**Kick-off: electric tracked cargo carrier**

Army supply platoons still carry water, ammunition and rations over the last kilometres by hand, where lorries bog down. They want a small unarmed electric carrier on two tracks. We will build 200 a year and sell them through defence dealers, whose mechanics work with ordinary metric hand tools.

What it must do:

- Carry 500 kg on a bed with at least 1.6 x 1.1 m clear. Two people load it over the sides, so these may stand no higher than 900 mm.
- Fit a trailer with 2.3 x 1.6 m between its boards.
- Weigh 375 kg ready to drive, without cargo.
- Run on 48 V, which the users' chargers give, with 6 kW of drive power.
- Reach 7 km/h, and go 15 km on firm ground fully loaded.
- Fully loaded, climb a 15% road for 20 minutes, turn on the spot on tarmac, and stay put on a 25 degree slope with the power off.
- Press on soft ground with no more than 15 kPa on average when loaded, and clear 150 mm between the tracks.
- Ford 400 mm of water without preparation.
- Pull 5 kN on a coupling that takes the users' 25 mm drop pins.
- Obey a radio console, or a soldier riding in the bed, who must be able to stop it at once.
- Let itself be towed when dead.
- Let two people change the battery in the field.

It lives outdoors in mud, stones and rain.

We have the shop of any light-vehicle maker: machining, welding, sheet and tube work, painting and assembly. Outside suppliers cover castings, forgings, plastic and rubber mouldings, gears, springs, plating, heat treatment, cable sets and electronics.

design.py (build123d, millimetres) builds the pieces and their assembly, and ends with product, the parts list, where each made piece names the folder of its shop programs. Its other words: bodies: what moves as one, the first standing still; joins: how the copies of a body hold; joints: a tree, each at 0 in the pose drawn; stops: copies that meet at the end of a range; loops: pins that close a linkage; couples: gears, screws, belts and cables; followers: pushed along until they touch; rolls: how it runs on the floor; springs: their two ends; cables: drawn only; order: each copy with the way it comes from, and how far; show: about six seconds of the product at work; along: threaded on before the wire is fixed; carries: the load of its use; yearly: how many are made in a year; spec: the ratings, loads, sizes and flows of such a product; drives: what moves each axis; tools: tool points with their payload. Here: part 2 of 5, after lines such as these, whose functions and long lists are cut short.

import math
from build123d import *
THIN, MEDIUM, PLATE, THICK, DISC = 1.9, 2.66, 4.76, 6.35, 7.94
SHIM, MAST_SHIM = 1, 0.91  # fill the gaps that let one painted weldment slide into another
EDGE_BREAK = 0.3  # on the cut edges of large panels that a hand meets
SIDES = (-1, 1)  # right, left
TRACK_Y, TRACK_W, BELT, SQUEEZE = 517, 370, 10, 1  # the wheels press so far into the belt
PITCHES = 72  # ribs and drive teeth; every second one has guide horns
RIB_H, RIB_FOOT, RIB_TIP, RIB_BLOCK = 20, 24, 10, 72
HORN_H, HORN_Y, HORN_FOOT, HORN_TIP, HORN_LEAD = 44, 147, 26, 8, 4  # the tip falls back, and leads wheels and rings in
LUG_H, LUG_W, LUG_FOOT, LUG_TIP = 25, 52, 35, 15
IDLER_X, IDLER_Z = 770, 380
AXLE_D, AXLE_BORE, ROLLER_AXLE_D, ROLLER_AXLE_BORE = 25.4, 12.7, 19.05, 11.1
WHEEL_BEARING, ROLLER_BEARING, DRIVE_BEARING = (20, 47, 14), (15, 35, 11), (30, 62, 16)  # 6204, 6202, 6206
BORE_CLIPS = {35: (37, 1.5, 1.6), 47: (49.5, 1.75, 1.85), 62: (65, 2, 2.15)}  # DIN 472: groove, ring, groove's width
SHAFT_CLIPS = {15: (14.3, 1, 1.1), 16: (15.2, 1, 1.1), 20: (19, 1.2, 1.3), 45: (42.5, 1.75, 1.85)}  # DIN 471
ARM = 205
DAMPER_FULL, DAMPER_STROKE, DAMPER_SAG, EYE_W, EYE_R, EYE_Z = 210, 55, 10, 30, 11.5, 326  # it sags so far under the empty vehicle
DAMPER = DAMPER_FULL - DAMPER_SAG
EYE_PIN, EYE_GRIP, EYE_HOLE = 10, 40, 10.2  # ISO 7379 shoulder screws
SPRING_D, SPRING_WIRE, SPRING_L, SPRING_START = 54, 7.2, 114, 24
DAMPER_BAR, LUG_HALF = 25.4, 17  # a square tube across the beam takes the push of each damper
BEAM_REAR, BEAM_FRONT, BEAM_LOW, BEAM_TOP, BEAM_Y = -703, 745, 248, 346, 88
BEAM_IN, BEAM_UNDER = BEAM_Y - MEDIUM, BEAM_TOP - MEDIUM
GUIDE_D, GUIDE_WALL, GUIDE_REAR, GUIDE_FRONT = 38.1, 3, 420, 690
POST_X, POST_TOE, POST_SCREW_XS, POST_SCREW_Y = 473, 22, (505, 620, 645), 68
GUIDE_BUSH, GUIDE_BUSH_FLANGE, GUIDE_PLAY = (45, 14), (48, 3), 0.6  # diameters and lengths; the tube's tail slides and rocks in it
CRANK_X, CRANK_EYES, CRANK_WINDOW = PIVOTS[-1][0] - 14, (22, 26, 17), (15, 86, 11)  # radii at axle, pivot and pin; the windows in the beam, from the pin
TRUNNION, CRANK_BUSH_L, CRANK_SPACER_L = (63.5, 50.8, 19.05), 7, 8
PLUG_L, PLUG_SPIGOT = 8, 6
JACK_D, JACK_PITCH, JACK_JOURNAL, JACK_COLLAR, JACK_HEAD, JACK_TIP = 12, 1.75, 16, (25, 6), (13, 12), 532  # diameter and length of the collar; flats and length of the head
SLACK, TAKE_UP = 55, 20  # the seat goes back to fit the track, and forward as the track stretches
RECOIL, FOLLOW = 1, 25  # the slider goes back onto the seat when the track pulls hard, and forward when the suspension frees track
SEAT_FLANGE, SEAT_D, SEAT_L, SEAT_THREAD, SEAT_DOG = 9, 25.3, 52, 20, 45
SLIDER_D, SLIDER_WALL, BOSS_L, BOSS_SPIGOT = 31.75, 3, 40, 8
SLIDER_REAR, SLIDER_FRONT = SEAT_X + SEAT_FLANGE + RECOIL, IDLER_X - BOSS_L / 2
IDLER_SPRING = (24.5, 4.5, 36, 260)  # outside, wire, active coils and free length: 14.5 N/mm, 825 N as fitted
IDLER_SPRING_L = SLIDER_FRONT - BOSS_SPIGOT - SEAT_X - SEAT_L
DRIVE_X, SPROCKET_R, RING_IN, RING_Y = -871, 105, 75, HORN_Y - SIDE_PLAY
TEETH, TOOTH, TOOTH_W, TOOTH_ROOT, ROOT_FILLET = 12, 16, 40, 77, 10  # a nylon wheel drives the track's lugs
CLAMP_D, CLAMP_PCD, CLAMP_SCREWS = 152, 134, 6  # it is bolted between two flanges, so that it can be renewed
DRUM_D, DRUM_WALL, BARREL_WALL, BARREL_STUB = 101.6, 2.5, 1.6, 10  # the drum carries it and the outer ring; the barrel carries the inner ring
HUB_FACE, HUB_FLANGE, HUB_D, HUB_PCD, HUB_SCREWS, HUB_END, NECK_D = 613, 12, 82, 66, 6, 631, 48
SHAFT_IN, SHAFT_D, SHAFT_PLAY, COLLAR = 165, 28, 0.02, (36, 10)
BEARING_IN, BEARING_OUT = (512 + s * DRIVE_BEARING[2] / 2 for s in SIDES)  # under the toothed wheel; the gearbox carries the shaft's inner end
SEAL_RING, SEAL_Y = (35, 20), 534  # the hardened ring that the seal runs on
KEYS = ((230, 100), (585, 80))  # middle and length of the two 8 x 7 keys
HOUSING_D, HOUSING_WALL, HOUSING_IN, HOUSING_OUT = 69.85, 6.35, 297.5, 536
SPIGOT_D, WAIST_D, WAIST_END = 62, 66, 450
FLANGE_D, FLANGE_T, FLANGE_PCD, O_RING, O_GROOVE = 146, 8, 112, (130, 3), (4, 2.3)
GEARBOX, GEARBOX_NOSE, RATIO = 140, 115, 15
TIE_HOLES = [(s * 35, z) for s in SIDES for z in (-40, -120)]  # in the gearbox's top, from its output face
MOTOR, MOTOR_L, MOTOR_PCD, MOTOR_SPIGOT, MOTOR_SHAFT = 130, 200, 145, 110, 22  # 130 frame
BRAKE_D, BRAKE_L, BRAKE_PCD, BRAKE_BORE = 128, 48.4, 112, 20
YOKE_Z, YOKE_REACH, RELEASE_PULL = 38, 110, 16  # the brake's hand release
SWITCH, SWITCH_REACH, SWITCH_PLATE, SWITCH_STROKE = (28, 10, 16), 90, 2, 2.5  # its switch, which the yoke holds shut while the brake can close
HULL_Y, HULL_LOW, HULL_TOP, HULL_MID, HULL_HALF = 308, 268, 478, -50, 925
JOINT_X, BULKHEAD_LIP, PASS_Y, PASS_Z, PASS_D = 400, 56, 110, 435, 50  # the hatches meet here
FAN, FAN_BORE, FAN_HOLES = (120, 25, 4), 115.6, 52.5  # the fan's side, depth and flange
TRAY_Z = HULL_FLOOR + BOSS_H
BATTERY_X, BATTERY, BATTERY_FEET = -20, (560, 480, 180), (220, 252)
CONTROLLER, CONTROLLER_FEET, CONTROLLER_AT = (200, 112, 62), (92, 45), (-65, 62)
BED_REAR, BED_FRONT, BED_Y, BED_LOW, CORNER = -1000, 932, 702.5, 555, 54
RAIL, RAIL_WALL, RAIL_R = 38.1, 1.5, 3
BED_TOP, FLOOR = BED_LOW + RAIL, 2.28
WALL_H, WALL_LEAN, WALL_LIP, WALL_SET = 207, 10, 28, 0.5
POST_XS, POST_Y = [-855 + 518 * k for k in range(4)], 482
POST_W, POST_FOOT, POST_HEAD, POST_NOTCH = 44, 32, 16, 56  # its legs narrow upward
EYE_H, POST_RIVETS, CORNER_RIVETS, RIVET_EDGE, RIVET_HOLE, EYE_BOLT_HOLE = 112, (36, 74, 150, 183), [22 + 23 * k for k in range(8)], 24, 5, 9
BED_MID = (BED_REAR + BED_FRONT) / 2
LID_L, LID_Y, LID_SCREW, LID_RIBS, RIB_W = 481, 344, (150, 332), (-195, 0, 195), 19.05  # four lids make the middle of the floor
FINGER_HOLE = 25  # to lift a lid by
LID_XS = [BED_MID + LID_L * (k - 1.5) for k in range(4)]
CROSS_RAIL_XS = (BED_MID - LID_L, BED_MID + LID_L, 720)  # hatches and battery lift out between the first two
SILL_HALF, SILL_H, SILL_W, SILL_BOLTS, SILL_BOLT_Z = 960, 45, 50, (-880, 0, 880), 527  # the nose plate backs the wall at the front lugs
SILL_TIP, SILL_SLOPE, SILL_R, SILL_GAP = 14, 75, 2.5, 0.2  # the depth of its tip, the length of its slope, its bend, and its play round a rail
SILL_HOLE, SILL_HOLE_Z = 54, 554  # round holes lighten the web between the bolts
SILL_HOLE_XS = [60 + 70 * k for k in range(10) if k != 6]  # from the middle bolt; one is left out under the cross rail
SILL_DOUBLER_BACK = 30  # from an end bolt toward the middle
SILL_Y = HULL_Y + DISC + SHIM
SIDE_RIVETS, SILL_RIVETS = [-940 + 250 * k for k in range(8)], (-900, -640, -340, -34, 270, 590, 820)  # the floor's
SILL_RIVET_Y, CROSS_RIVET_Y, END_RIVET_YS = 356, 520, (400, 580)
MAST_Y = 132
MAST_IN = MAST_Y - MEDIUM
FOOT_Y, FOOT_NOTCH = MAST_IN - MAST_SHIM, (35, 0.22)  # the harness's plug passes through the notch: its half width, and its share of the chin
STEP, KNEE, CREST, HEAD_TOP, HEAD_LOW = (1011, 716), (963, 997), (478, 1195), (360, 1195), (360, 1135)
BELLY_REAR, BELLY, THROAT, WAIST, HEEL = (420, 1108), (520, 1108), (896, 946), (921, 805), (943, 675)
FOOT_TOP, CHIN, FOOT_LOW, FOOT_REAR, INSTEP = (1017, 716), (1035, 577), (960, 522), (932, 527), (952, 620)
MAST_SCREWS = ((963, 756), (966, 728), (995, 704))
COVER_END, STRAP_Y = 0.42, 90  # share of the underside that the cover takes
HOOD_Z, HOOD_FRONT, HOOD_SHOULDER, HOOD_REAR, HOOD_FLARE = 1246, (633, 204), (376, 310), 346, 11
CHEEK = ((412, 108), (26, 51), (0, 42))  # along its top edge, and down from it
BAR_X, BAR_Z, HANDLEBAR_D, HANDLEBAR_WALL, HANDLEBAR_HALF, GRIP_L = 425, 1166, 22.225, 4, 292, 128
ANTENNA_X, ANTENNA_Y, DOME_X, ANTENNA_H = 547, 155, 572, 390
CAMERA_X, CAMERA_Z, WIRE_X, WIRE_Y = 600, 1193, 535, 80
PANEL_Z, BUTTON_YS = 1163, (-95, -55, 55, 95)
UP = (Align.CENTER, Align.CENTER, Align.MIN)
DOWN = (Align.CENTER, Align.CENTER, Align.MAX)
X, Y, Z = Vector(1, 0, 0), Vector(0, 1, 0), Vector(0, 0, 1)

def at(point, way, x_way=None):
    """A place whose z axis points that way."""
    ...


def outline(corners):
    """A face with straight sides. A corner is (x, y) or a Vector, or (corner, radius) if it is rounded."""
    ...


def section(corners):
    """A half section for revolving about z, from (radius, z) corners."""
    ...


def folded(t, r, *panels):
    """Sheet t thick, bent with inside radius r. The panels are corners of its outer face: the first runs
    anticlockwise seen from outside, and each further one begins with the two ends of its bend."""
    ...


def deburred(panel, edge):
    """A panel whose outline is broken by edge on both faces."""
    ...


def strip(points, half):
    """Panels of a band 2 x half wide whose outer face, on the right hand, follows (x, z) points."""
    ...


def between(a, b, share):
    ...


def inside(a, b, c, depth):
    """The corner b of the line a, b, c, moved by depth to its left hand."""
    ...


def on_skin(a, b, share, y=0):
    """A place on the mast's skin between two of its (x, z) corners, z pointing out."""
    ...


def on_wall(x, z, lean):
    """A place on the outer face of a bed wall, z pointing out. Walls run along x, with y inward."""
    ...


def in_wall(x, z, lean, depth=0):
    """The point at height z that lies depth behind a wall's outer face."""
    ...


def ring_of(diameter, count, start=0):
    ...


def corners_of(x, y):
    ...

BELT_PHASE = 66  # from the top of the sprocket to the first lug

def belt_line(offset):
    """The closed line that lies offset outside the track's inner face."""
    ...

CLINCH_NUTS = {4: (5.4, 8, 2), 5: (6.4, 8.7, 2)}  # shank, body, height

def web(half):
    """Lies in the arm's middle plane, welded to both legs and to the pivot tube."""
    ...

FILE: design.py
def make_guide_post():
    """An angle on the beam's top. Its foot is a fork, whose toes stiffen the beam beside the cranks' windows."""
    half, tip, crotch = POST_SCREW_Y + POST_TOE / 2, POST_SCREW_XS[-1] + 11, POST_SCREW_XS[0] + 5
    toes = [((tip, half), 8), ((tip, half - POST_TOE), 8), ((crotch, half - POST_TOE), 20)]
    with BuildPart() as post:
        add(folded(PLATE, PLATE, [(POST_X, -half, BEAM_TOP), (POST_X, half, BEAM_TOP), *[((x, s * y, BEAM_TOP), r) for s in (1, -1) for (x, y), r in toes[::s]]],
                   [(POST_X, -half, BEAM_TOP), (POST_X, half, BEAM_TOP), (POST_X, half, BEAM_TOP + 16), ((POST_X, 20, IDLER_Z + 32), 24), ((POST_X, -20, IDLER_Z + 32), 24), (POST_X, -half, BEAM_TOP + 16)]))
        with Locations(*[(x, s * POST_SCREW_Y, BEAM_TOP + PLATE) for x in POST_SCREW_XS for s in SIDES]):
            Hole(4.5, PLATE)
        with Locations(at((POST_X, 0, IDLER_Z), -X)):
            Hole(GUIDE_BUSH[0] / 2, PLATE)
    return post.part


# The guide bush's sizes count back from the post's front face
BUSH_CLIP, BUSH_END, BUSH_BORE = PLATE + 0.2, GUIDE_BUSH[1] - GUIDE_BUSH_FLANGE[1], GUIDE_D + GUIDE_PLAY
BUSH_SEAT = GUIDE_BUSH[0] - 0.1
BUSH_OUTSIDE = [(GUIDE_BUSH_FLANGE[0] / 2, -GUIDE_BUSH_FLANGE[1]), (GUIDE_BUSH_FLANGE[0] / 2, 0), (BUSH_SEAT / 2, 0), (BUSH_SEAT / 2, BUSH_END - 0.5), (BUSH_SEAT / 2 - 0.5, BUSH_END)]


def make_guide_bush():
    groove, _, wide = SHAFT_CLIPS[GUIDE_BUSH[0]]
    with BuildPart() as bush:
        revolve(section([(BUSH_BORE / 2, -GUIDE_BUSH_FLANGE[1]), *BUSH_OUTSIDE, (BUSH_BORE / 2, BUSH_END)]))
        with BuildSketch(Plane.XY.offset(BUSH_CLIP)):
            Circle(GUIDE_BUSH[0] / 2 + 1)
            Circle(groove / 2, mode=Mode.SUBTRACT)
        extrude(amount=wide, mode=Mode.SUBTRACT)
    return bush.part


TRUNNION_BORE = GUIDE_D + 0.4


def make_trunnion():  # welded round the guide tube; a screw clamps a hardened sleeve on each side, which turns in a crank's bush
    with BuildPart() as block:
        Box(*TRUNNION)
        Hole(TRUNNION_BORE / 2)
        with Locations(at((0, 0, 0), X)):
            Hole(5)  # M10
    return block.part


def spigot(bore, start, length):
    """Corners of a spigot that slips into a tube, from its shoulder on."""
    return [(bore / 2 - 0.1, start), (bore / 2 - 0.1, start + length - 0.5), (bore / 2 - 0.6, start + length)]


PLUG_BORE = JACK_JOURNAL + 0.5
GUIDE_PLUG = [(GUIDE_D / 2 - 2, -PLUG_L), (GUIDE_D / 2, 2 - PLUG_L), (GUIDE_D / 2, 0), *spigot(GUIDE_D - 2 * GUIDE_WALL, 0, PLUG_SPIGOT)]


def make_guide_plug():
    with BuildPart() as plug:
        revolve(section([(PLUG_BORE / 2, -PLUG_L), *GUIDE_PLUG, (PLUG_BORE / 2, PLUG_SPIGOT)]))
    return plug.part


# The jack screw's sizes count from the guide tube's rear end
JACK_CLIP, JACK_NECK, JACK_END = -PLUG_L - 0.3, -PLUG_L - 4, JACK_TIP - GUIDE_REAR
JACK_THREAD, JACK_RELIEF, JACK_ROOT = PLUG_SPIGOT + JACK_COLLAR[1], 3.5, 9.4
JACK_REAR = [(6, JACK_NECK - JACK_HEAD[1]), (7.5, JACK_NECK - JACK_HEAD[1] + 1), (7.5, JACK_NECK), (JACK_JOURNAL / 2, JACK_NECK + 0.5), (JACK_JOURNAL / 2, PLUG_SPIGOT), (JACK_COLLAR[0] / 2, PLUG_SPIGOT)]
JACK_FRONT = [(JACK_COLLAR[0] / 2, JACK_THREAD), (JACK_D / 2, JACK_THREAD), (JACK_D / 2, JACK_END - 1.2), (JACK_D / 2 - 1.2, JACK_END)]


def make_jack_screw():
    """M12. It only turns, so its head stays where a spanner reaches it; the spring presses its collar on the plug, and that keeps its setting."""
    groove, _, wide = SHAFT_CLIPS[JACK_JOURNAL]
    with BuildPart() as screw:
        revolve(section([(0, JACK_REAR[0][1]), *JACK_REAR, *JACK_FRONT, (0, JACK_END)]))
        for start, length, floor in ((JACK_CLIP - wide, wide, groove), (JACK_THREAD, JACK_RELIEF, JACK_ROOT)):
            with BuildSketch(Plane.XY.offset(start)):
                Circle(JACK_JOURNAL / 2 + 1)
                Circle(floor / 2, mode=Mode.SUBTRACT)
            extrude(amount=length, mode=Mode.SUBTRACT)
        with BuildSketch(Plane.XY.offset(JACK_NECK)):
            Circle(JACK_JOURNAL / 2)
            RegularPolygon(JACK_HEAD[0] / 2, 6, major_radius=False, mode=Mode.SUBTRACT)
        extrude(amount=-JACK_HEAD[1], mode=Mode.SUBTRACT)
    return screw.part


SEAT_OUTSIDE, SEAT_BORE, DOG = [(SLIDER_D / 2, 0), (SLIDER_D / 2, SEAT_FLANGE), (SEAT_D / 2, SEAT_FLANGE), (SEAT_D / 2, SEAT_L - 0.5), (SEAT_D / 2 - 0.5, SEAT_L)], 13, 6


def make_spring_seat():  # the jack screw's nut; two set screws key it to the slider, and keep the spring caged
    with BuildPart() as seat:
        revolve(section([(JACK_D / 2, 0), *SEAT_OUTSIDE, (SEAT_BORE / 2, SEAT_L), (SEAT_BORE / 2, SEAT_THREAD + 0.3), (JACK_D / 2, SEAT_THREAD)]))
        with Locations(at((0, 0, SEAT_DOG), X)):
            Hole(DOG / 2)  # M6
    return seat.part


DOG_SLOT = (SEAT_DOG - SEAT_FLANGE - RECOIL + (RECOIL + 1 - FOLLOW) / 2, FOLLOW + RECOIL + 1 + DOG, DOG + 0.35)  # middle, length and width


def make_slider():  # greased
    with BuildPart() as slider:
        Cylinder(SLIDER_D / 2, SLIDER_FRONT - SLIDER_REAR, align=UP)
        Hole(SLIDER_D / 2 - SLIDER_WALL)
        with BuildSketch(Plane.YZ):
            with Locations((0, DOG_SLOT[0])):
                SlotOverall(*DOG_SLOT[1:], rotation=90)
        extrude(amount=SLIDER_D, both=True, mode=Mode.SUBTRACT)
    return slider.part


BOSS_OUTSIDE = [(GUIDE_D / 2, -BOSS_L / 2), (GUIDE_D / 2, BOSS_L / 2), *spigot(SLIDER_D - 2 * SLIDER_WALL, BOSS_L / 2, BOSS_SPIGOT)]


def make_idler_boss():  # its spigot points back into the slider and seats the spring
    with BuildPart() as boss:
        revolve(section([(0, -BOSS_L / 2), *BOSS_OUTSIDE, (0, BOSS_L / 2 + BOSS_SPIGOT)]))
        with Locations(at((0, 0, 0), X)):
            Hole(AXLE_D / 2 + 0.1)
    return boss.part


def make_idler_spring():
    return sleeve(IDLER_SPRING[0] - 2 * IDLER_SPRING[1], IDLER_SPRING[0], IDLER_SPRING_L)


FORK_TIP = 60


def make_idler_fork():
    """Welded on each side of the beam, behind the idler wheel. The axle runs clear in its slot, and a knock can't lift one wheel alone."""
    back, crank, low, slot = -SLACK - RECOIL - AXLE_D / 2 - 1, CRANK_X - IDLER_X, BEAM_TOP - 36 - IDLER_Z, AXLE_D + 6
    with BuildPart() as fork:
        with BuildSketch():
            add(outline([((crank - 6, low), 5), ((BEAM_FRONT - IDLER_X, low), 20), ((TAKE_UP, -33), 20), ((FORK_TIP, -26), 8), ((FORK_TIP, 26), 8), ((back - 16, 50), 30), ((crank - 24, 0), 30)]))
            with Locations((back - 6 + ARM / 2, 0)):
                SlotOverall(ARM, slot, mode=Mode.SUBTRACT)
            with Locations((crank, 0)):
                Circle(7, mode=Mode.SUBTRACT)  # for a driver on the crank's screw
        extrude(amount=PLATE / 2, both=True)
    return fork.part


# Sprocket and drive shaft

CLAMP_Y = TOOTH_W / 2 + PLATE
BARREL_SPAN, DRUM_SPAN = (TRACK_Y - RING_Y - 3, TRACK_Y - TOOTH_W / 2 + BARREL_STUB), (TRACK_Y - TOOTH_W / 2 + BARREL_STUB + 2, HUB_FACE - 3)


def make_sprocket_ring():
    with BuildPart() as ring:
        with BuildSketch():
            Circle(SPROCKET_R)
            Circle(RING_IN, mode=Mode.SUBTRACT)
            with PolarLocations(RING_IN + 14, TEETH, 180 / TEETH):
                SlotOverall(14, 8, mode=Mode.SUBTRACT)
        extrude(amount=PLATE)
    return ring.part


def make_sprocket_disc():  # welded all round in the drum's end
    with BuildPart() as disc:
        with BuildSketch():
            Circle(DRUM_D / 2 - DRUM_WALL - 0.15)
            Circle(NECK_D / 2 + 0.1, mode=Mode.SUBTRACT)
            with PolarLocations(HUB_PCD / 2, HUB_SCREWS):
                Circle(4, mode=Mode.SUBTRACT)  # M8
        extrude(amount=DISC)
    return disc.part


def make_sprocket_drum():
    return sleeve(DRUM_D - 2 * DRUM_WALL, DRUM_D, DRUM_SPAN[1] - DRUM_SPAN[0])


def make_sprocket_barrel():
    return sleeve(DRUM_D - 2 * BARREL_WALL, DRUM_D, BARREL_SPAN[1] - BARREL_SPAN[0])


def make_sprocket_flange():
    with BuildPart() as flange:
        Cylinder(CLAMP_D / 2, PLATE, align=UP)
        Hole(DRUM_D / 2 + 0.15)
        with PolarLocations(CLAMP_PCD / 2, CLAMP_SCREWS):
            Hole(4.5)
    return flange.part


def make_sprocket_rib():  # from the drum to the outer ring
    ring, rim = RING_Y - PLATE, SPROCKET_R - 5
    with BuildPart() as rib:
        extrude(outline([(DRUM_D / 2, CLAMP_Y), (DRUM_D / 2 + 9, CLAMP_Y), (rim, ring - 6), (rim, ring), (RING_IN + 5, ring), (DRUM_D / 2, DRUM_SPAN[1] - TRACK_Y)]), amount=MEDIUM / 2, both=True)
    return rib.part


def make_inner_ring():
    with BuildPart() as ring:
        with BuildSketch():
            Circle(SPROCKET_R)
            Circle(DRUM_D / 2 + 0.15, mode=Mode.SUBTRACT)
            with PolarLocations(0, CLAMP_SCREWS):  # windows for mud and for a socket on the nuts
                add(outline([((57, -21), 6), ((82, -36), 6), ((98, 0), 40), ((82, 36), 6), ((57, 21), 6)]), mode=Mode.SUBTRACT)
        extrude(amount=PLATE)
    return ring.part


def make_toothed_wheel():
    with BuildPart() as wheel:
        with BuildSketch() as star:
            Circle(TOOTH_ROOT)
            with PolarLocations(TOOTH_ROOT, TEETH):
                SlotOverall(2 * (SPROCKET_R - TOOTH_ROOT), TOOTH)
            fillet([v for v in star.vertices() if math.hypot(v.X, v.Y) < TOOTH_ROOT + 1], ROOT_FILLET)
        extrude(amount=TOOTH_W)
        Hole(DRUM_D / 2 + 0.15)
        with PolarLocations(CLAMP_PCD / 2, CLAMP_SCREWS):
            Hole(4.5)
    return wheel.part


HUB_START = BEARING_OUT + SEAL_RING[1]
HUB_OUTSIDE = [(NECK_D / 2 - 1, HUB_START), (NECK_D / 2, HUB_START + 1), (NECK_D / 2, HUB_FACE), (HUB_D / 2, HUB_FACE),
               (HUB_D / 2, HUB_FACE + HUB_FLANGE - 1), (HUB_D / 2 - 1, HUB_FACE + HUB_FLANGE), (NECK_D / 2, HUB_FACE + HUB_FLANGE), (NECK_D / 2, HUB_END - 1), (NECK_D / 2 - 1, HUB_END)]
HUB_KEYWAY = DRIVE_BEARING[0] / 2 + 3.3  # DIN 6885, 8 wide; it lies wholly outside the shaft seal


def make_sprocket_hub():
    bore = DRIVE_BEARING[0] / 2
    with BuildPart() as hub:
        revolve(section([(bore, HUB_START + 0.5), (bore + 0.5, HUB_START), *HUB_OUTSIDE, (bore, HUB_END)]))
        with BuildSketch(Plane.XY.offset(HUB_START)):
            Rectangle(HUB_KEYWAY, 8, align=(Align.MIN, Align.CENTER))
            with PolarLocations(HUB_PCD / 2, HUB_SCREWS):
                Circle(4.5)
        extrude(amount=HUB_END - HUB_START, mode=Mode.SUBTRACT)
    return hub.part


def make_hub_washer():
    with BuildPart() as washer:
        Cylinder(NECK_D / 2 - 2, PLATE, align=UP)
        Hole(5.5)
    return washer.part


SHAFT_END, SHAFT_TAP, SHAFT_DRILL = HUB_END - 1, 24, 29
JOURNAL, SHAFT_TAIL, SHAFT_NOSE = DRIVE_BEARING[0] + 0.015, SHAFT_D - SHAFT_PLAY, DRIVE_BEARING[0] - SHAFT_PLAY  # m6 under bearing and ring; it slips into gearbox and hub
SHAFT_OUTSIDE = [(SHAFT_TAIL / 2 - 1, SHAFT_IN), (SHAFT_TAIL / 2, SHAFT_IN + 1), (SHAFT_TAIL / 2, BEARING_IN - COLLAR[1] - 7), (COLLAR[0] / 2, BEARING_IN - COLLAR[1]), (COLLAR[0] / 2, BEARING_IN),
                 (JOURNAL / 2, BEARING_IN), (JOURNAL / 2, HUB_START - 2), (SHAFT_NOSE / 2, HUB_START - 1), (SHAFT_NOSE / 2, SHAFT_END - 1), (SHAFT_NOSE / 2 - 1, SHAFT_END)]
KEY_FLOORS = (SHAFT_D / 2 - 4, DRIVE_BEARING[0] / 2 - 4)


def make_drive_shaft():
    with BuildPart() as shaft:
        revolve(section([(0, SHAFT_IN), *SHAFT_OUTSIDE, (5, SHAFT_END), (5, SHAFT_END - SHAFT_TAP), (4.25, SHAFT_END - SHAFT_TAP),
                         (4.25, SHAFT_END - SHAFT_DRILL), (0, SHAFT_END - SHAFT_DRILL - 2.5)]))  # M10 in its end
        for (middle, length), floor in zip(KEYS, KEY_FLOORS):
            with BuildSketch(Plane.YZ.offset(floor)):
                with Locations((0, middle)):
                    SlotOverall(length, 8, rotation=90)
            extrude(amount=8, mode=Mode.SUBTRACT)
    return shaft.part


HOUSING_SEAT = DRIVE_BEARING[1] - 0.02  # M7
HOUSING_SPIGOT = [(SPIGOT_D / 2 - 1, HOUSING_IN), (SPIGOT_D / 2, HOUSING_IN + 1), (SPIGOT_D / 2, HULL_Y + FLANGE_T), (WAIST_D / 2, HULL_Y + FLANGE_T), (WAIST_D / 2, WAIST_END), (HOUSING_D / 2, WAIST_END + 8)]


def make_axle_housing():  # its spigot centres the gearbox, and its shoulder squares the flange for welding
    seat, (groove, _, wide) = HOUSING_SEAT / 2, BORE_CLIPS[DRIVE_BEARING[1]]
    with BuildPart() as housing:
        revolve(section([(HOUSING_D / 2 - HOUSING_WALL, HOUSING_IN), *HOUSING_SPIGOT, (HOUSING_D / 2, HOUSING_OUT), (seat + 0.6, HOUSING_OUT), (seat, HOUSING_OUT - 1), (seat, BEARING_OUT + wide),
                         (groove / 2, BEARING_OUT + wide), (groove / 2, BEARING_OUT), (seat, BEARING_OUT), (seat, BEARING_IN), (HOUSING_D / 2 - HOUSING_WALL, BEARING_IN)]))
    return housing.part


def make_axle_flange():  # faced after welding; an O-ring seals it on the hull's wall, outside the bolts
    with BuildPart() as flange:
        with BuildSketch():
            Circle(FLANGE_D / 2)
            Circle(SPIGOT_D / 2 + 0.1, mode=Mode.SUBTRACT)
            with Locations(*ring_of(FLANGE_PCD, 6)):
                Circle(5.5, mode=Mode.SUBTRACT)
        extrude(amount=FLANGE_T)
        with BuildSketch():
            Circle(O_RING[0] / 2 + O_GROOVE[0])
            Circle(O_RING[0] / 2, mode=Mode.SUBTRACT)
        extrude(amount=O_GROOVE[1], mode=Mode.SUBTRACT)
    return flange.part


# Bed

def rail(length, start, end, rivets=(), side=RAIL, high=RAIL):
    """Rectangular tube along x. length is that of its outer side, at -y; the ends are mitred inward."""
    with BuildPart() as tube:
        with BuildSketch(Plane.YZ):
            RectangleRounded(side, high, RAIL_R)
            RectangleRounded(side - 2 * RAIL_WALL, high - 2 * RAIL_WALL, RAIL_R - RAIL_WALL, mode=Mode.SUBTRACT)
        extrude(amount=length / 2 + 1, both=True)
        for way, mitre in zip(SIDES, (start, end)):
            split(bisect_by=Plane((way * length / 2, -side / 2, 0), z_dir=(-way, -math.tan(math.radians(mitre)), 0)))
        for x in rivets:
            with Locations((x, 0, high / 2 - RAIL_WALL)):
                Cylinder(RIVET_HOLE / 2, RAIL_WALL, align=UP, mode=Mode.SUBTRACT)
    return tube.part


SIDE_MID, SIDE_L = (BED_REAR + BED_FRONT - CORNER) / 2, BED_FRONT - CORNER - BED_REAR
END_POSTS = [s * POST_Y for s in SIDES]
END_RIVETS, CROSS_RIVETS = [s * y for s in SIDES for y in END_RIVET_YS], [s * CROSS_RIVET_Y for s in SIDES]
RAILS = {"right": (SIDE_L, 45, 22.5, [x - SIDE_MID for x in SIDE_RIVETS]), "left": (SIDE_L, 22.5, 45, [SIDE_MID - x for x in SIDE_RIVETS]),
         "front": (2 * (BED_Y - CORNER), 22.5, 22.5, END_RIVETS), "rear": (2 * BED_Y, 45, 45, END_RIVETS), "corner": (CORNER * math.sqrt(2), 22.5, 22.5),
         "cross": (2 * (BED_Y - RAIL), 0, 0, CROSS_RIVETS), "damper": (2 * BEAM_IN, 7, 7, (), DAMPER_BAR, DAMPER_BAR), "lid": (2 * SILL_Y - 4, 0, 0, (), RIB_W)}
# Rivets of the left floor. The holes in frame, sills and posts are drilled after welding, through the floor and the walls
FLOOR_RIVETS = [*[(x, CROSS_RIVET_Y) for x in CROSS_RAIL_XS], *[(x, BED_Y - RAIL / 2) for x in SIDE_RIVETS], *[(x, y) for x in (BED_REAR + RAIL / 2, BED_FRONT - RAIL / 2) for y in END_RIVET_YS]]
EDGE_RIVETS = [(x, SILL_RIVET_Y) for x in SILL_RIVETS]
LID_HOLES = corners_of(*LID_SCREW)


def make_right_rail():
    return rail(*RAILS["right"])


def make_left_rail():
    return rail(*RAILS["left"])


def make_front_rail():
    return rail(*RAILS["front"])


def make_rear_rail():
    return rail(*RAILS["rear"])


def make_corner_rail():
    return rail(*RAILS["corner"])


def make_cross_rail():
    return rail(*RAILS["cross"])


def make_damper_bar():  # its mitres clear the beam's bends
    return rail(*RAILS["damper"])


def make_lid_rib():
    return rail(*RAILS["lid"])

def make_left_sill(edge=EDGE_BREAK):
    """An angle outside the hull's lugs, notched for the rails; its ends slope up. Its flange carries the edges of floor and lids."""
    rear, front, low = BED_MID - SILL_HALF, BED_MID + SILL_HALF, BED_LOW - SILL_H
    rails = (BED_REAR + RAIL / 2, *CROSS_RAIL_XS, BED_FRONT - RAIL / 2)
    bays = [(a + RAIL / 2 + SILL_GAP, b - RAIL / 2 - SILL_GAP) for a, b in zip(rails, rails[1:])]
    web = [(rear, BED_LOW), (rear, BED_LOW - SILL_TIP), (rear + SILL_SLOPE, low), (front - SILL_SLOPE, low), (front, BED_LOW - SILL_TIP), (front, BED_LOW),
           *[corner for a, b in bays[::-1] for corner in ((b, BED_LOW), (b, BED_TOP), (a, BED_TOP), (a, BED_LOW))]]
    with BuildPart() as sill:
        add(folded(THIN, SILL_R, [(x, SILL_Y, z) for x, z in web], *[[(x, SILL_Y + y, BED_TOP) for x, y in ((a, 0), (b, 0), (b, SILL_W), (a, SILL_W))] for a, b in bays]))
        with BuildSketch(Plane.XZ.offset(-SILL_Y)):
            with Locations(*[(BED_MID + e * x, SILL_HOLE_Z) for e in SIDES for x in SILL_HOLE_XS]):
                Circle(SILL_HOLE / 2)
        extrude(amount=-THIN, mode=Mode.SUBTRACT)
        with Locations(*[at((BED_MID + x, SILL_Y, SILL_BOLT_Z), -Y) for x in SILL_BOLTS]):
            Hole(6, THIN)
        for points, d in (([(x + dx, y) for x in LID_XS for dx, y in LID_HOLES if y > 0], CLINCH_NUTS[5][0]), (EDGE_RIVETS, RIVET_HOLE)):
            with Locations(*[(x, y, BED_TOP) for x, y in points]):
                Hole(d / 2, THIN)
    return deburred(sill.part, edge)


def make_right_sill(edge=EDGE_BREAK):
    with BuildPart() as sill:
        add(make_left_sill(edge))
        mirror(about=Plane.XZ, mode=Mode.REPLACE)
    return sill.part


def make_sill_doubler():  # welded all round on a sill's end, it takes the bed's side load from the end rail to the bolt
    bolt, low, top = SILL_BOLTS[-1], BED_LOW - SILL_H, BED_TOP - THIN - SILL_R
    back, notch = bolt - SILL_DOUBLER_BACK, BED_FRONT - BED_MID - RAIL - SILL_GAP
    corners = [(back, low), (SILL_HALF - SILL_SLOPE, low), (SILL_HALF, BED_LOW - SILL_TIP), (SILL_HALF, BED_LOW), (notch, BED_LOW), (notch, top), (back, top)]
    with BuildPart() as doubler:
        with BuildSketch():
            add(outline([(x - bolt, z - SILL_BOLT_Z) for x, z in corners]))
            Circle(6, mode=Mode.SUBTRACT)
        extrude(amount=MEDIUM / 2, both=True)
    return doubler.part


# The walls' places: right, left, front, rear. Each has its origin on the foot of its outer face.
WALL_Y, WALL_FRONT, WALL_REAR = BED_Y - WALL_SET, BED_FRONT - WALL_SET, BED_REAR + WALL_SET
WALLS = [Location((0, -WALL_Y, BED_TOP)), Location((0, WALL_Y, BED_TOP), 180), Location((WALL_FRONT, 0, BED_TOP), 90), Location((WALL_REAR, 0, BED_TOP), -90)]
LEANS = [WALL_LEAN, WALL_LEAN, WALL_LEAN, 0]
WALL_POSTS = [POST_XS, [-x for x in POST_XS], END_POSTS, END_POSTS]
POSTS = [(wall * Pos(x, 0, 0), lean) for wall, lean, xs in zip(WALLS, LEANS, WALL_POSTS) for x in xs]
SIDE_END, FRONT_END = WALL_FRONT - CORNER, WALL_Y - CORNER


def corner_rivets(k):
    """(x, z) of the two rows of rivets that join wall k to the corner pieces."""
    def ends(z):
        rear = WALL_Y - in_wall(0, z, WALL_LEAN).Y - RIVET_EDGE - 4
        return [(WALL_REAR + RIVET_EDGE + 4, SIDE_END - RIVET_EDGE), (-WALL_REAR - RIVET_EDGE - 4, RIVET_EDGE - SIDE_END), (RIVET_EDGE - FRONT_END, FRONT_END - RIVET_EDGE), (rear, -rear)][k]
    return [[(ends(z)[end], z) for z in CORNER_RIVETS] for end in (0, 1)]


def wall(k, low, high, lip, edge):
    """Wall k with its lip turned in. low, high, lip: the x of both ends at the foot, the top and the lip's edge."""
    lean = LEANS[k]
    top = [in_wall(x, WALL_H, lean) for x in high]
    with BuildPart() as panel:
        add(folded(THIN, 2.5, [in_wall(low[0], 0.6, lean), in_wall(low[1], 0.6, lean), top[1], top[0]],
                   [in_wall(lip[0], WALL_H, lean), in_wall(lip[1], WALL_H, lean), *[(in_wall(x, WALL_H, lean) + Y * WALL_LIP, 5) for x in lip[::-1]]]))
        with Locations(*[on_wall(x, z, lean) for x in WALL_POSTS[k] for z in POST_RIVETS], *[on_wall(x, z, lean) for row in corner_rivets(k) for x, z in row]):
            Hole(RIVET_HOLE / 2, THIN)
        with Locations(*[on_wall(x, EYE_H, lean) for x in WALL_POSTS[k]]):
            Hole(EYE_BOLT_HOLE / 2, THIN)
    return deburred(panel.part, edge)


def make_right_wall(edge=EDGE_BREAK):
    return wall(0, (WALL_REAR, SIDE_END), (WALL_REAR, SIDE_END), (WALL_REAR, SIDE_END - 11), edge)


def make_left_wall(edge=EDGE_BREAK):
    return wall(1, (-SIDE_END, -WALL_REAR), (-SIDE_END, -WALL_REAR), (11 - SIDE_END, -WALL_REAR), edge)


def make_front_wall(edge=EDGE_BREAK):
    return wall(2, (-FRONT_END, FRONT_END), (-FRONT_END, FRONT_END), (-FRONT_END, FRONT_END), edge)


def make_rear_wall(edge=EDGE_BREAK):
    low, high = (WALL_Y - in_wall(0, z, WALL_LEAN, THIN + 0.3).Y for z in (0.6, WALL_H))
    return wall(3, (-low, low), (-high + 0.4, high - 0.4), (WALL_LIP - high, high - WALL_LIP), edge)


def drill_corner(rows):
    """Cuts the rivet holes of (wall, end) rows in a corner piece that is drawn where it stands."""
    with Locations(*[WALLS[k] * on_wall(x, z, LEANS[k]) for k, end in rows for x, z in corner_rivets(k)[end]]):
        Hole(RIVET_HOLE / 2, 2 * THIN + 1)


def behind(k, x, z):
    """A point on the inner face of wall k."""
    return (WALLS[k] * Pos(in_wall(x, z, LEANS[k], THIN))).position


CORNER_LOW, CORNER_HIGH, WING = FLOOR + 1.5, WALL_H - 8, 42


def make_front_corner():
    """A facet that narrows upward, with a wing riveted behind each wall."""
    side, front = ([behind(k, x, z) for z in (CORNER_LOW, WALL_H - 3)] for k, x in ((0, SIDE_END), (2, -FRONT_END)))
    with BuildPart() as corner:
        add(folded(THIN, 2.5, [side[0], front[0], front[1], side[1]],
                   *[[behind(k, x, CORNER_LOW), behind(k, x, CORNER_HIGH), behind(k, x + reach, CORNER_HIGH), behind(k, x + reach, CORNER_LOW)] for k, x, reach in ((0, SIDE_END, -WING), (2, -FRONT_END, WING))]))
        drill_corner([(0, 1), (2, 0)])
    return corner.part


def make_right_corner():
    edge = [behind(0, WALL_REAR + THIN, z) for z in (CORNER_LOW, CORNER_HIGH)]
    with BuildPart() as corner:
        add(folded(THIN, 2.5, [edge[0], edge[0] + X * WING, edge[1] + X * WING, edge[1]], [*edge, edge[1] + Y * WING, edge[0] + Y * WING]))
        drill_corner([(0, 0), (3, 0)])
    return corner.part


def make_left_corner():
    with BuildPart() as corner:
        add(make_right_corner())
        mirror(about=Plane.XZ, mode=Mode.REPLACE)
    return corner.part


def post(lean):
    """A channel behind the wall. It stands on the rail, and is welded round its foot."""
    def web(x, z):
        return in_wall(x, z, lean, THIN)
    half, inward = POST_W / 2, Vector(0, math.cos(math.radians(lean)), -math.sin(math.radians(lean)))
    low = -8 * inward.Z  # the bends end square, just over the rail
    with BuildPart() as channel:
        add(folded(THIN, THIN, [web(-half, low), web(half, low), web(half, CORNER_HIGH), web(-half, CORNER_HIGH)],
                   *[[web(x, low), web(x, CORNER_HIGH), (web(x, CORNER_HIGH) + inward * POST_HEAD, 8), web(x, 0) + Y * POST_FOOT, web(x, low) + inward * 8] for x in (-half, half)]))
        with Locations(*[on_wall(0, z, lean) for z in POST_RIVETS]):
            Hole(RIVET_HOLE / 2, 2 * THIN + 1)
        with Locations(on_wall(0, EYE_H, lean)):
            Hole(EYE_BOLT_HOLE / 2, 2 * THIN + 1)
    return channel.part


def make_wall_post():
    return post(WALL_LEAN)


def make_rear_post():
    return post(0)


def make_bed_floor(edge=EDGE_BREAK):  # the left one; the right one is the same, turned over. Rain runs off through the posts' notches
    rear, front, inner, outer, cut = BED_REAR + 3.6, BED_FRONT - 3.6, LID_Y + 1, BED_Y - 3.6, CORNER - 2
    with BuildPart() as floor:
        with BuildSketch():
            add(outline([((rear, inner), 3), ((front, inner), 3), (front, outer - cut), (front - cut, outer), ((rear, outer), 3)]))
            with Locations(*[Pos(0, 0, -BED_TOP) * place for place, _ in POSTS if place.position.Y > 0]):
                RectangleRounded(POST_W + 8, 2 * POST_NOTCH, 5, mode=Mode.SUBTRACT)
            with Locations(*FLOOR_RIVETS, *EDGE_RIVETS):
                Circle(RIVET_HOLE / 2, mode=Mode.SUBTRACT)
        extrude(amount=FLOOR)
    return deburred(floor.part, edge)


def make_floor_lid(edge=EDGE_BREAK):  # lies on both sills, over the hull's hatches; three ribs are stitch welded under it
    with BuildPart() as lid:
        with BuildSketch():
            RectangleRounded(LID_L - 2, 2 * LID_Y - 2, 5)
            with Locations(*LID_HOLES):
                Circle(3.3, mode=Mode.SUBTRACT)
            with Locations((LID_RIBS[0] / 2, 0)):
                Circle(FINGER_HOLE / 2, mode=Mode.SUBTRACT)
        extrude(amount=FLOOR)
        if edge:
            chamfer(lid.edges().filter_by(GeomType.CIRCLE).group_by(SortBy.RADIUS)[-1], edge)
    return deburred(lid.part, edge)


# Mast

FOOT_LINE = [FOOT_REAR, FOOT_LOW, CHIN, FOOT_TOP]
COVER_JOINT = between(BELLY, THROAT, COVER_END)
STRAPS = [on_skin(BELLY_REAR, BELLY, 0.5), on_skin(BELLY, THROAT, COVER_END - 0.05)]


def on_deck(x, y=0):
    """A place on the mast's sloping top."""
    return on_skin(KNEE, CREST, (KNEE[0] - x) / (KNEE[0] - CREST[0]), y)


def make_foot_side():
    """Welded to the bed's front rail; it reaches back under the frame to the cross rail, and takes the mast's screws."""
    with BuildPart() as side:
        with BuildSketch():
            add(outline([(CROSS_RAIL_XS[-1] - RAIL / 2, BED_LOW), ((CROSS_RAIL_XS[-1] - RAIL / 2, BED_LOW - 14), 5), (FOOT_REAR[0], FOOT_REAR[1] + MEDIUM + 0.05),
                         (inside(*FOOT_LINE[:3], MEDIUM), 4), (inside(*FOOT_LINE[1:], MEDIUM), 4), (FOOT_TOP[0] - 2.3, FOOT_TOP[1] - 4), (STEP[0] - 3, STEP[1] - 4),
                         ((997, 774), 8), ((930, 774), 8), inside(WAIST, HEEL, INSTEP, MEDIUM), inside(HEEL, INSTEP, (BED_FRONT, BED_TOP), MEDIUM), (BED_FRONT, BED_TOP - 4.5), (BED_FRONT, BED_LOW)]))
            with Locations(*MAST_SCREWS):
                Circle(4, mode=Mode.SUBTRACT)  # M8
        extrude(amount=DISC / 2, both=True)
    return side.part


def make_foot_front():
    half, share = FOOT_NOTCH
    (rear, rear_z), (low, low_z), (chin, chin_z), (x, z) = *FOOT_LINE[:3], between(FOOT_LOW, CHIN, share)
    under = [(low, -FOOT_Y, low_z), (low, -half, low_z), ((x, -half, z), 6), ((x, half, z), 6), (low, half, low_z), (low, FOOT_Y, low_z), (chin, FOOT_Y, chin_z), (chin, -FOOT_Y, chin_z)]
    lips = [[(low, s * half, low_z), (low, s * FOOT_Y, low_z), (rear, s * FOOT_Y, rear_z), (rear, s * half, rear_z)] for s in SIDES]
    return folded(MEDIUM, MEDIUM, under, *lips, *strip(FOOT_LINE[2:], FOOT_Y))


def make_foot_back():
    return folded(MEDIUM, MEDIUM, *strip([between(HEEL, INSTEP, 0.03), INSTEP, between(INSTEP, (BED_FRONT, BED_TOP), 0.95)], FOOT_Y))


def make_mast_shim():  # pushed up between foot and mast
    with BuildPart() as shim:
        with BuildSketch():
            add(outline([((948, HEEL[1]), 4), ((1008, HEEL[1]), 4), ((1008, 712), 10), ((980, 770), 10), ((948, 770), 10)]))
            with Locations(*MAST_SCREWS):
                Circle(5, mode=Mode.SUBTRACT)
        extrude(amount=MAST_SHIM / 2, both=True)
    return shim.part


def make_mast_side(edge=EDGE_BREAK):
    with BuildPart() as side:
        with BuildSketch():
            add(outline([(HEEL, 3), ((STEP[0] + 4, HEEL[1]), 6), STEP, (KNEE, 4), (CREST[0] + 30, CREST[1] - 12.25), (CREST[0] + 10, HOOD_Z - THIN), (BAR_X - 25, HOOD_Z - THIN), (BAR_X - 40, HEAD_TOP[1]),
                         (HEAD_TOP, 4), HEAD_LOW, BELLY_REAR, BELLY, THROAT, WAIST]))  # the tab on top carries the hood
            with Locations(*MAST_SCREWS):
                Circle(4.5, mode=Mode.SUBTRACT)
            with Locations((BAR_X, BAR_Z)):
                Circle(HANDLEBAR_D / 2 + 0.15, mode=Mode.SUBTRACT)
        extrude(amount=MEDIUM / 2, both=True)
    return deburred(side.part, edge)


def make_mast_front():
    with BuildPart() as skin:
        add(folded(THIN, THIN, *strip([between(STEP, KNEE, 0.003), KNEE, CREST, HEAD_TOP, HEAD_LOW], MAST_IN)))
        for places, d in (([at((HEAD_TOP[0], y, PANEL_Z), -X) for y in BUTTON_YS], 19.2), ([at((HEAD_TOP[0], 0, PANEL_Z), -X)], 22.3),
                          ([on_deck(CAMERA_X)], 16.5), ([on_deck(WIRE_X, s * WIRE_Y) for s in SIDES], 25)):
            with Locations(*places):
                Hole(d / 2, THIN)
    return skin.part


def make_mast_back():
    return folded(THIN, THIN, *strip([between(COVER_JOINT, THROAT, 0.003), THROAT, WAIST, HEEL], MAST_IN))


def make_mast_cover():
    with BuildPart() as cover:
        add(folded(THIN, THIN, *strip([between(HEAD_LOW, BELLY_REAR, 0.05), BELLY_REAR, BELLY, COVER_JOINT], MAST_IN - 0.5)))
        with Locations(*[strap * Pos(s * STRAP_Y, 0, 0) for strap in STRAPS for s in SIDES]):
            Hole(2.75, THIN)
    return cover.part


def make_cover_strap():  # two take the cover's screws; the harness is tied to two more
    with BuildPart() as strap:
        with BuildSketch():
            Rectangle(2 * MAST_IN, 20)
            with Locations(*[(s * STRAP_Y, 0) for s in SIDES]):
                Circle(CLINCH_NUTS[5][0] / 2, mode=Mode.SUBTRACT)
        extrude(amount=MEDIUM)
    return strap.part


def on_cheek(s, along, down, depth=0):
    """A point of the hood's cheek on side s, from the shoulder of its top edge."""
    start, way = Vector(HOOD_SHOULDER[0], s * HOOD_SHOULDER[1], HOOD_Z), Vector(HOOD_FRONT[0] - HOOD_SHOULDER[0], s * (HOOD_FRONT[1] - HOOD_SHOULDER[1]), 0).normalized()
    out, flare = Z.cross(way) * s, math.radians(HOOD_FLARE)
    return start + way * along + (out * math.sin(flare) - Z * math.cos(flare)) * down - (out * math.cos(flare) + Z * math.sin(flare)) * depth


def make_hood(edge=EDGE_BREAK):
    (front, nose), (shoulder, half), drop = HOOD_FRONT, HOOD_SHOULDER, 36
    flared = half + drop * math.tan(math.radians(HOOD_FLARE))
    with BuildPart() as hood:
        add(folded(THIN, THIN, [(x, y, HOOD_Z) for x, y in ((HOOD_REAR, -half), (shoulder, -half), (front, -nose), (front, nose), (shoulder, half), (HOOD_REAR, half))],
                   *[[on_cheek(s, 1, 0), (front, s * nose, HOOD_Z), *[on_cheek(s, *p) for p in CHEEK[:2]], on_cheek(s, 1, CHEEK[2][1])] for s in SIDES],
                   *[[(HOOD_REAR, s * half, HOOD_Z), (shoulder - 1, s * half, HOOD_Z), (shoulder - 1, s * flared, HOOD_Z - drop), (HOOD_REAR + 4, s * flared, HOOD_Z - drop)] for s in SIDES],
                   *[[(front, s * 32, HOOD_Z), (front, s * (nose - 7), HOOD_Z), (front + 23, s * (nose - 12), HOOD_Z - 23), (front + 23, s * 50, HOOD_Z - 23)] for s in SIDES]))  # a visor each side of the camera
        with Locations((ANTENNA_X, -ANTENNA_Y, HOOD_Z), (DOME_X, ANTENNA_Y, HOOD_Z)):
            Hole(8.25, THIN)
    return deburred(hood.part, edge)


def make_right_fairing(edge=EDGE_BREAK):
    """Two facets that close the gap between the hood's cheek and the mast."""
    (tip, tip_down), (heel, heel_down) = CHEEK[:2]
    peak, rear = (on_cheek(-1, *between((tip, tip_down - 0.5), (heel, heel_down - 0.5), share), THIN + 0.08) for share in (0.01, 0.78))
    root, knee = (on_deck(x, -MAST_Y - 0.02).position for x in (CAMERA_X, KNEE[0] - 6))
    return deburred(folded(THIN, THIN, [root, knee, peak], [root, peak, rear]), edge)


def make_left_fairing(edge=EDGE_BREAK):
    with BuildPart() as fairing:
        add(make_right_fairing(edge))
        mirror(about=Plane.XZ, mode=Mode.REPLACE)
    return fairing.part


def make_handlebar():  # 7/8 inch, for motorcycle grips
    with BuildPart() as bar:
        Cylinder(HANDLEBAR_D / 2, 2 * HANDLEBAR_HALF)
        Hole(HANDLEBAR_D / 2 - HANDLEBAR_WALL)
    return bar.part

# Bought units

def make_track():
    """Endless rubber belt: ribs in staggered blocks outside, guide horns and drive teeth inside."""
    def tooth(foot, tip, height, outline_across):
        with BuildPart() as block:
            extrude(outline([(-foot / 2, 0), (foot / 2, 0), (tip / 2, height), (-tip / 2, height)]), amount=TRACK_W / 2, both=True)
            extrude(Plane.ZY * outline(outline_across), amount=foot, both=True, mode=Mode.INTERSECT)
        return block.part

    def tread(notches):
        edge, top = TRACK_W / 2 - 2, -RIB_H - BELT / 2
        return [(-edge, 0), (-edge, -BELT / 2 - 2), (14 - edge, top), *[p for u in notches for p in ((u - 8, top), (u - 3, top + 9), (u + 3, top + 9), (u + 8, top))], (edge - 14, top), (edge, -BELT / 2 - 2), (edge, 0)]

    ribs = [tooth(RIB_FOOT, RIB_TIP, -RIB_H - BELT / 2, tread([RIB_BLOCK * (k - (count - 1) / 2) for k in range(count)])) for count in (4, 5)]
    high = HORN_H + BELT / 2
    horns = [tooth(HORN_FOOT, HORN_TIP, high, [(s * HORN_Y, 0), (s * (TRACK_W / 2 - 3), 0), (s * (HORN_Y + HORN_LEAD + 7), high), (s * (HORN_Y + HORN_LEAD), high), (s * HORN_Y, high / 2)]) for s in SIDES]
    lug = tooth(LUG_FOOT, LUG_TIP, LUG_H + BELT / 2, [(-LUG_W / 2, 0), (LUG_W / 2, 0), (LUG_W / 2 - 5, LUG_H + BELT / 2), (5 - LUG_W / 2, LUG_H + BELT / 2)])
    cord = belt_line(BELT / 2)
    shares = [(BELT_PHASE / cord.length + k / PITCHES) % 1 for k in range(PITCHES)]
    places = [Plane(cord.position_at(s), cord.tangent_at(s), Z).location for s in shares]
    with BuildPart() as track:
        extrude(Face(belt_line(BELT), [belt_line(-SQUEEZE)]), amount=TRACK_W / 2, both=True)
        add([place * block for k, place in enumerate(places) for block in (ribs[k % 2], lug)] + [place * horn for place in places[::2] for horn in horns])
    return track.part


def damper_eye():
    with BuildPart() as eye:
        Cylinder(EYE_R, EYE_W, rotation=(90, 0, 0))
        Cylinder(EYE_PIN / 2 + 0.02, EYE_W, rotation=(90, 0, 0), mode=Mode.SUBTRACT)
    return eye.part


DAMPER_MOUTH = 106  # the damper's sizes count from its upper eye along z


def make_damper_body():
    with BuildPart() as body:
        add(damper_eye())
        revolve(section([(0, 8), (7, 8), (7, 16), (15, SPRING_START - 4), (SPRING_D / 2, SPRING_START - 4), (SPRING_D / 2, SPRING_START), (17, SPRING_START), (17, DAMPER_MOUTH),
                         (6.05, DAMPER_MOUTH), (6.05, DAMPER_MOUTH - 10), (13, DAMPER_MOUTH - 10), (13, 27), (0, 27)]))
    return body.part


def make_damper_rod():
    """As it stands under the empty vehicle. The lower spring seat is a cup, whose floor is the bump stop."""
    seat, bump, piston = SPRING_START + SPRING_L, DAMPER_MOUTH + DAMPER_STROKE - DAMPER_SAG, DAMPER_MOUTH - 10 - DAMPER_SAG
    with BuildPart() as rod:
        with Locations((0, 0, DAMPER)):
            add(damper_eye())
        revolve(section([(0, piston - 10), (12.95, piston - 10), (12.95, piston), (6, piston), (6, bump), (18, bump), (18, seat),
                         (SPRING_D / 2, seat), (SPRING_D / 2, seat + 4), (21, seat + 6), (21, bump + 3), (9, bump + 10), (7, DAMPER - 8), (0, DAMPER - 8)]))
    return rod.part


def make_damper_spring():
    with BuildPart() as spring:
        Cylinder(SPRING_D / 2, SPRING_L, align=UP)
        Hole(SPRING_D / 2 - SPRING_WIRE)
    return spring.part


def keyed_bore(d, width, depth):
    """A DIN 6885 bore with its keyway toward +x."""
    with BuildSketch() as bore:
        Circle(d / 2)
        Rectangle(d / 2 + depth, width, align=(Align.MIN, Align.CENTER))
    return bore.sketch


CROWN_WHEEL, PINION_COLLAR, ROTOR_CORE = (100, 58, 18), (32, 26, 16), (100, 35, 130)  # middle, radius and length


def make_gearbox_case():
    """The output runs along z, its face at z = 0; the motor's flange looks to +x."""
    flange = at((GEARBOX_NOSE, 0, -GEARBOX / 2), X)
    with BuildPart() as case:
        with BuildSketch():
            RectangleRounded(GEARBOX, GEARBOX, 22)
        extrude(amount=-GEARBOX)
        with Locations(flange):
            Cylinder(56, GEARBOX_NOSE - 50, align=DOWN)
        with BuildSketch(Plane(flange)):
            RectangleRounded(MOTOR, MOTOR, 8)
        extrude(amount=-18)
        with Locations(flange):
            Hole(MOTOR_SPIGOT / 2 + 0.02, 6)
            Hole(20.05, GEARBOX_NOSE)
            with Locations((0, 0, -PINION_COLLAR[0])):
                Cylinder(PINION_COLLAR[1] + 0.1, PINION_COLLAR[2] + 0.2, mode=Mode.SUBTRACT)
            with Locations(*ring_of(MOTOR_PCD, 4, 45)):
                Hole(4, 18)
        Hole(22.55)
        with Locations((0, 0, -CROWN_WHEEL[0])):
            Cylinder(CROWN_WHEEL[1] + 0.1, CROWN_WHEEL[2] + 0.2, mode=Mode.SUBTRACT)
        Hole(SPIGOT_D / 2 + 0.05, 5)
        with Locations(*ring_of(FLANGE_PCD, 6), *[at((x, s * GEARBOX / 2, z), Y * s) for s in SIDES for x, z in TIE_HOLES]):
            Hole(5, 22)
    return case.part


def make_gearbox_output():
    with BuildPart() as shaft:
        with Locations((0, 0, -6)):
            Cylinder(22.5, GEARBOX - 6, align=DOWN)
        with Locations((0, 0, -CROWN_WHEEL[0])):
            Cylinder(*CROWN_WHEEL[1:])
        extrude(keyed_bore(SHAFT_D, 8, 3.3), amount=-GEARBOX, mode=Mode.SUBTRACT)
    return shaft.part


def make_gearbox_input():
    """Drawn like the motor: z = 0 is the flange, -z points into the gearbox."""
    with BuildPart() as pinion:
        with Locations((0, 0, -8)):
            Cylinder(20, GEARBOX_NOSE - 8 - 23.5, align=DOWN)
        with Locations((0, 0, -PINION_COLLAR[0])):
            Cylinder(*PINION_COLLAR[1:])
        extrude(keyed_bore(MOTOR_SHAFT, 6, 2.8), amount=-60, mode=Mode.SUBTRACT)
    return pinion.part


MOTOR_BOX = (70, 26, 60)  # the terminal box, on the side toward the middle


def make_motor_stator():
    with BuildPart() as motor:
        with BuildSketch():
            RectangleRounded(MOTOR, MOTOR, 8)
            with Locations(*ring_of(MOTOR_PCD, 4, 45)):
                Circle(4.5, mode=Mode.SUBTRACT)
        extrude(amount=12)
        Cylinder(MOTOR_SPIGOT / 2, 5, align=DOWN)
        Cylinder(MOTOR / 2 - 5, MOTOR_L, align=UP)
        with Locations(*[(0, 0, 30 + 16 * k) for k in range(9)]):
            Cylinder(MOTOR / 2 - 1, 5, align=UP)  # cooling ribs
        with BuildSketch(Plane.XY.offset(MOTOR_L)):
            Circle(MOTOR / 2 - 1)
        extrude(amount=-18)
        with Locations((0, MOTOR / 2, MOTOR_L - 60)):
            Box(*MOTOR_BOX)
        Hole(12.55)
        with Locations((0, 0, ROTOR_CORE[0])):
            Cylinder(ROTOR_CORE[1] + 0.5, ROTOR_CORE[2] + 0.2, mode=Mode.SUBTRACT)
        with Locations(*[(x, y, MOTOR_L) for x, y in ring_of(BRAKE_PCD, 3, 90)]):
            Hole(3, 16)
    return motor.part


def make_motor_rotor():
    """The shaft, with the keys that it is sold with."""
    with BuildPart() as rotor:
        revolve(section([(0, -55), (MOTOR_SHAFT / 2 - 1, -55), (MOTOR_SHAFT / 2, -54), (MOTOR_SHAFT / 2, -7), (12.5, -7), (12.5, MOTOR_L), (BRAKE_BORE / 2, MOTOR_L), (BRAKE_BORE / 2, MOTOR_L + 22), (0, MOTOR_L + 22)]))
        with Locations((0, 0, ROTOR_CORE[0])):
            Cylinder(*ROTOR_CORE[1:])
        for middle, length, d in ((-32, 40, MOTOR_SHAFT), (MOTOR_L + 11, 18, BRAKE_BORE)):
            with BuildSketch(Plane.YZ):
                with Locations((0, middle)):
                    SlotOverall(length, 6, rotation=90)
            extrude(amount=d / 2 + 2.5)
    return rotor.part


def make_brake_body():
    """Coil, springs and armature plate, on three sleeves."""
    rim = BRAKE_D / 2
    with BuildPart() as body:
        revolve(section([(17.5, 9), (rim - 0.5, 9), (rim - 0.5, 16.2), (rim, 16.2), (rim, BRAKE_L - 1.3), (rim - 1.3, BRAKE_L), (17.5, BRAKE_L)]))
        with Locations(*ring_of(BRAKE_PCD, 3, 90)):
            Cylinder(5, 10, align=UP)
            Hole(3.2)
        with Locations(*[at((s * rim, 0, YOKE_Z), X * s) for s in SIDES]):
            Hole(4.05, 10)
    return body.part


def make_brake_rotor():
    with BuildPart() as rotor:
        Cylinder(50, 9, align=UP)
        Cylinder(17, 20, align=UP)
        extrude(keyed_bore(BRAKE_BORE, 6, 2.8), amount=20, mode=Mode.SUBTRACT)
    return rotor.part


def make_brake_lever():
    """A yoke on two pins. Pulled toward the motor, it draws the armature plate off the disc; the brake's springs bring it back."""
    inner = BRAKE_D / 2 + 2
    with BuildPart() as lever:
        with BuildSketch():
            Circle(inner + 10)
            Circle(inner, mode=Mode.SUBTRACT)
            with Locations((0, -8)):
                Rectangle(2 * YOKE_REACH, YOKE_REACH, align=(Align.CENTER, Align.MAX), mode=Mode.SUBTRACT)
            with Locations((0, inner + 2)):
                RectangleRounded(12, YOKE_REACH + 4 - inner, 3, align=(Align.CENTER, Align.MIN))
        extrude(amount=4, both=True)
        with Locations(*[at((s * (inner + 4), 0, 0), X * s) for s in SIDES]):
            Cylinder(3.95, 15, align=DOWN)
    return lever.part


PLUNGER_END = BRAKE_L + SWITCH_PLATE + 8


def make_brake_switch():
    """Sealed, on a plate behind the brake that straddles one of its screws."""
    length, width, height = SWITCH
    with BuildPart() as switch:
        with BuildSketch(Plane.XY.offset(BRAKE_L)):
            with Locations((0, SWITCH_REACH + width / 2)):
                Rectangle(length, 52, align=(Align.CENTER, Align.MAX))
            with Locations((0, BRAKE_PCD / 2 - 10)):
                SlotOverall(34, 14, rotation=90, mode=Mode.SUBTRACT)
        extrude(amount=SWITCH_PLATE)
        with Locations((0, SWITCH_REACH, BRAKE_L + SWITCH_PLATE)):
            Box(*SWITCH, align=UP)
        with Locations((0, SWITCH_REACH, PLUNGER_END + 0.5)):
            Cylinder(2.05, PLUNGER_END - YOKE_Z, align=DOWN, mode=Mode.SUBTRACT)
            Cylinder(3.1, SWITCH_STROKE + 2.5, align=DOWN, mode=Mode.SUBTRACT)
    return switch.part


def make_switch_plunger():
    with BuildPart() as plunger:
        revolve(section([(0, YOKE_Z + 4), ((2, YOKE_Z + 4), 1.5), (2, PLUNGER_END - 2), (3, PLUNGER_END - 2), (3, PLUNGER_END), (0, PLUNGER_END)]))
    return plunger.part


def make_release_body():
    """Its cable leaves at -z, inside the hull."""
    with BuildPart() as body:
        revolve(section([(1.5, -50), (7, -50), (7, -12), (12.5, -12), (12.5, 0), (17, 0), (17, 4), (8, 6), (4.05, 6), (4.05, -40), (1.5, -40)]))
    return body.part


def make_release_handle():
    with BuildPart() as handle:
        revolve(section([(0, -40), (4, -40), (4, 6), (7, 6), (7, 24), (0, 24)]))
        with Locations(at((0, 0, 26), Y)):
            Cylinder(6, 56)
    return handle.part


def make_fan_frame():
    """The air leaves past the struts, at z = 0."""
    side, depth, flange = FAN
    with BuildPart() as frame:
        with BuildSketch(Plane.XY, Plane.XY.offset(depth - flange)):
            RectangleRounded(side, side, 6.3)
            with Locations(*corners_of(FAN_HOLES, FAN_HOLES)):
                Circle(2.15, mode=Mode.SUBTRACT)
        extrude(amount=flange)
        Cylinder(side / 2 - 0.2, depth, align=UP)
        Hole(FAN_BORE / 2)
        with BuildSketch():
            Circle(21)
            with PolarLocations(0, 2, angular_range=180):
                Rectangle(side - 2, 4.4)
        extrude(amount=3.4)
    return frame.part


def make_fan_rotor():
    low, high = 3.8, FAN[1] - 0.5
    with BuildPart() as rotor:
        with Locations((0, 0, low)):
            Cylinder(21, high - low, align=UP)
        with Locations((0, 0, (low + high) / 2)):
            with PolarLocations(37, 7):
                Box(36, 22, 1.4, rotation=(50, 0, 0))  # flat blades
    return rotor.part


def footed_box(size, feet, hole, foot=4, radius=5):
    """A case on a base plate that reaches out under its screws."""
    with BuildPart() as case:
        with BuildSketch():
            RectangleRounded(*size[:2], radius)
        extrude(amount=size[2])
        chamfer(case.edges().group_by(Axis.Z)[-1], 2)
        with BuildSketch():
            RectangleRounded(*(max(size[i], 2 * max(abs(p[i]) for p in feet) + 2 * hole + 2) for i in (0, 1)), radius)
            with Locations(*feet):
                Circle(hole / 2, mode=Mode.SUBTRACT)
        extrude(amount=foot)
    return case.part


BATTERY_POLE = (-BATTERY[0] / 2, PASS_Z - TRAY_Z, (-PASS_Y - 25, -PASS_Y + 25))  # x, z, and y of minus and plus


def make_battery():
    x, z, poles = BATTERY_POLE
    with BuildPart() as pack:
        add(footed_box(BATTERY, corners_of(*BATTERY_FEET), 9, 5, 10))
        with Locations(*[at((x, y, z), -X) for y in poles]):
            Cylinder(14, 6, align=UP)
            Cylinder(5, 16, align=UP)
        with Locations(at((-x, PASS_Y, z), X)):
            Cylinder(9, 12, align=UP)  # the management board's socket
        with Locations(*[(0, s * (BATTERY[1] / 2 - 70), BATTERY[2]) for s in SIDES]):
            Box(130, 80, 40, align=DOWN, mode=Mode.SUBTRACT)
            with Locations(at((0, 0, -8), X)):
                Cylinder(8, 134)  # two sunk handles, for hands or a hoist's hooks
    return pack.part


CONTROLLER_POLES = [(x, 0) for x in (-64, -32, 0, 32, 64)]  # plus, minus, U, V, W


def make_motor_controller():
    length, width, height = CONTROLLER
    with BuildPart() as controller:
        add(footed_box((length - 32, width, height), corners_of(*CONTROLLER_FEET), 5.5, 6))
        with Locations(*[(x, y, height) for x, y in CONTROLLER_POLES]):
            Cylinder(9, 5, align=UP)
            Cylinder(4, 14, align=UP)
        with Locations((60, 36, height)):
            Box(36, 16, 10, align=UP)  # keyed sockets for the CAN bus, the key switch and the motor's sensors
    return controller.part
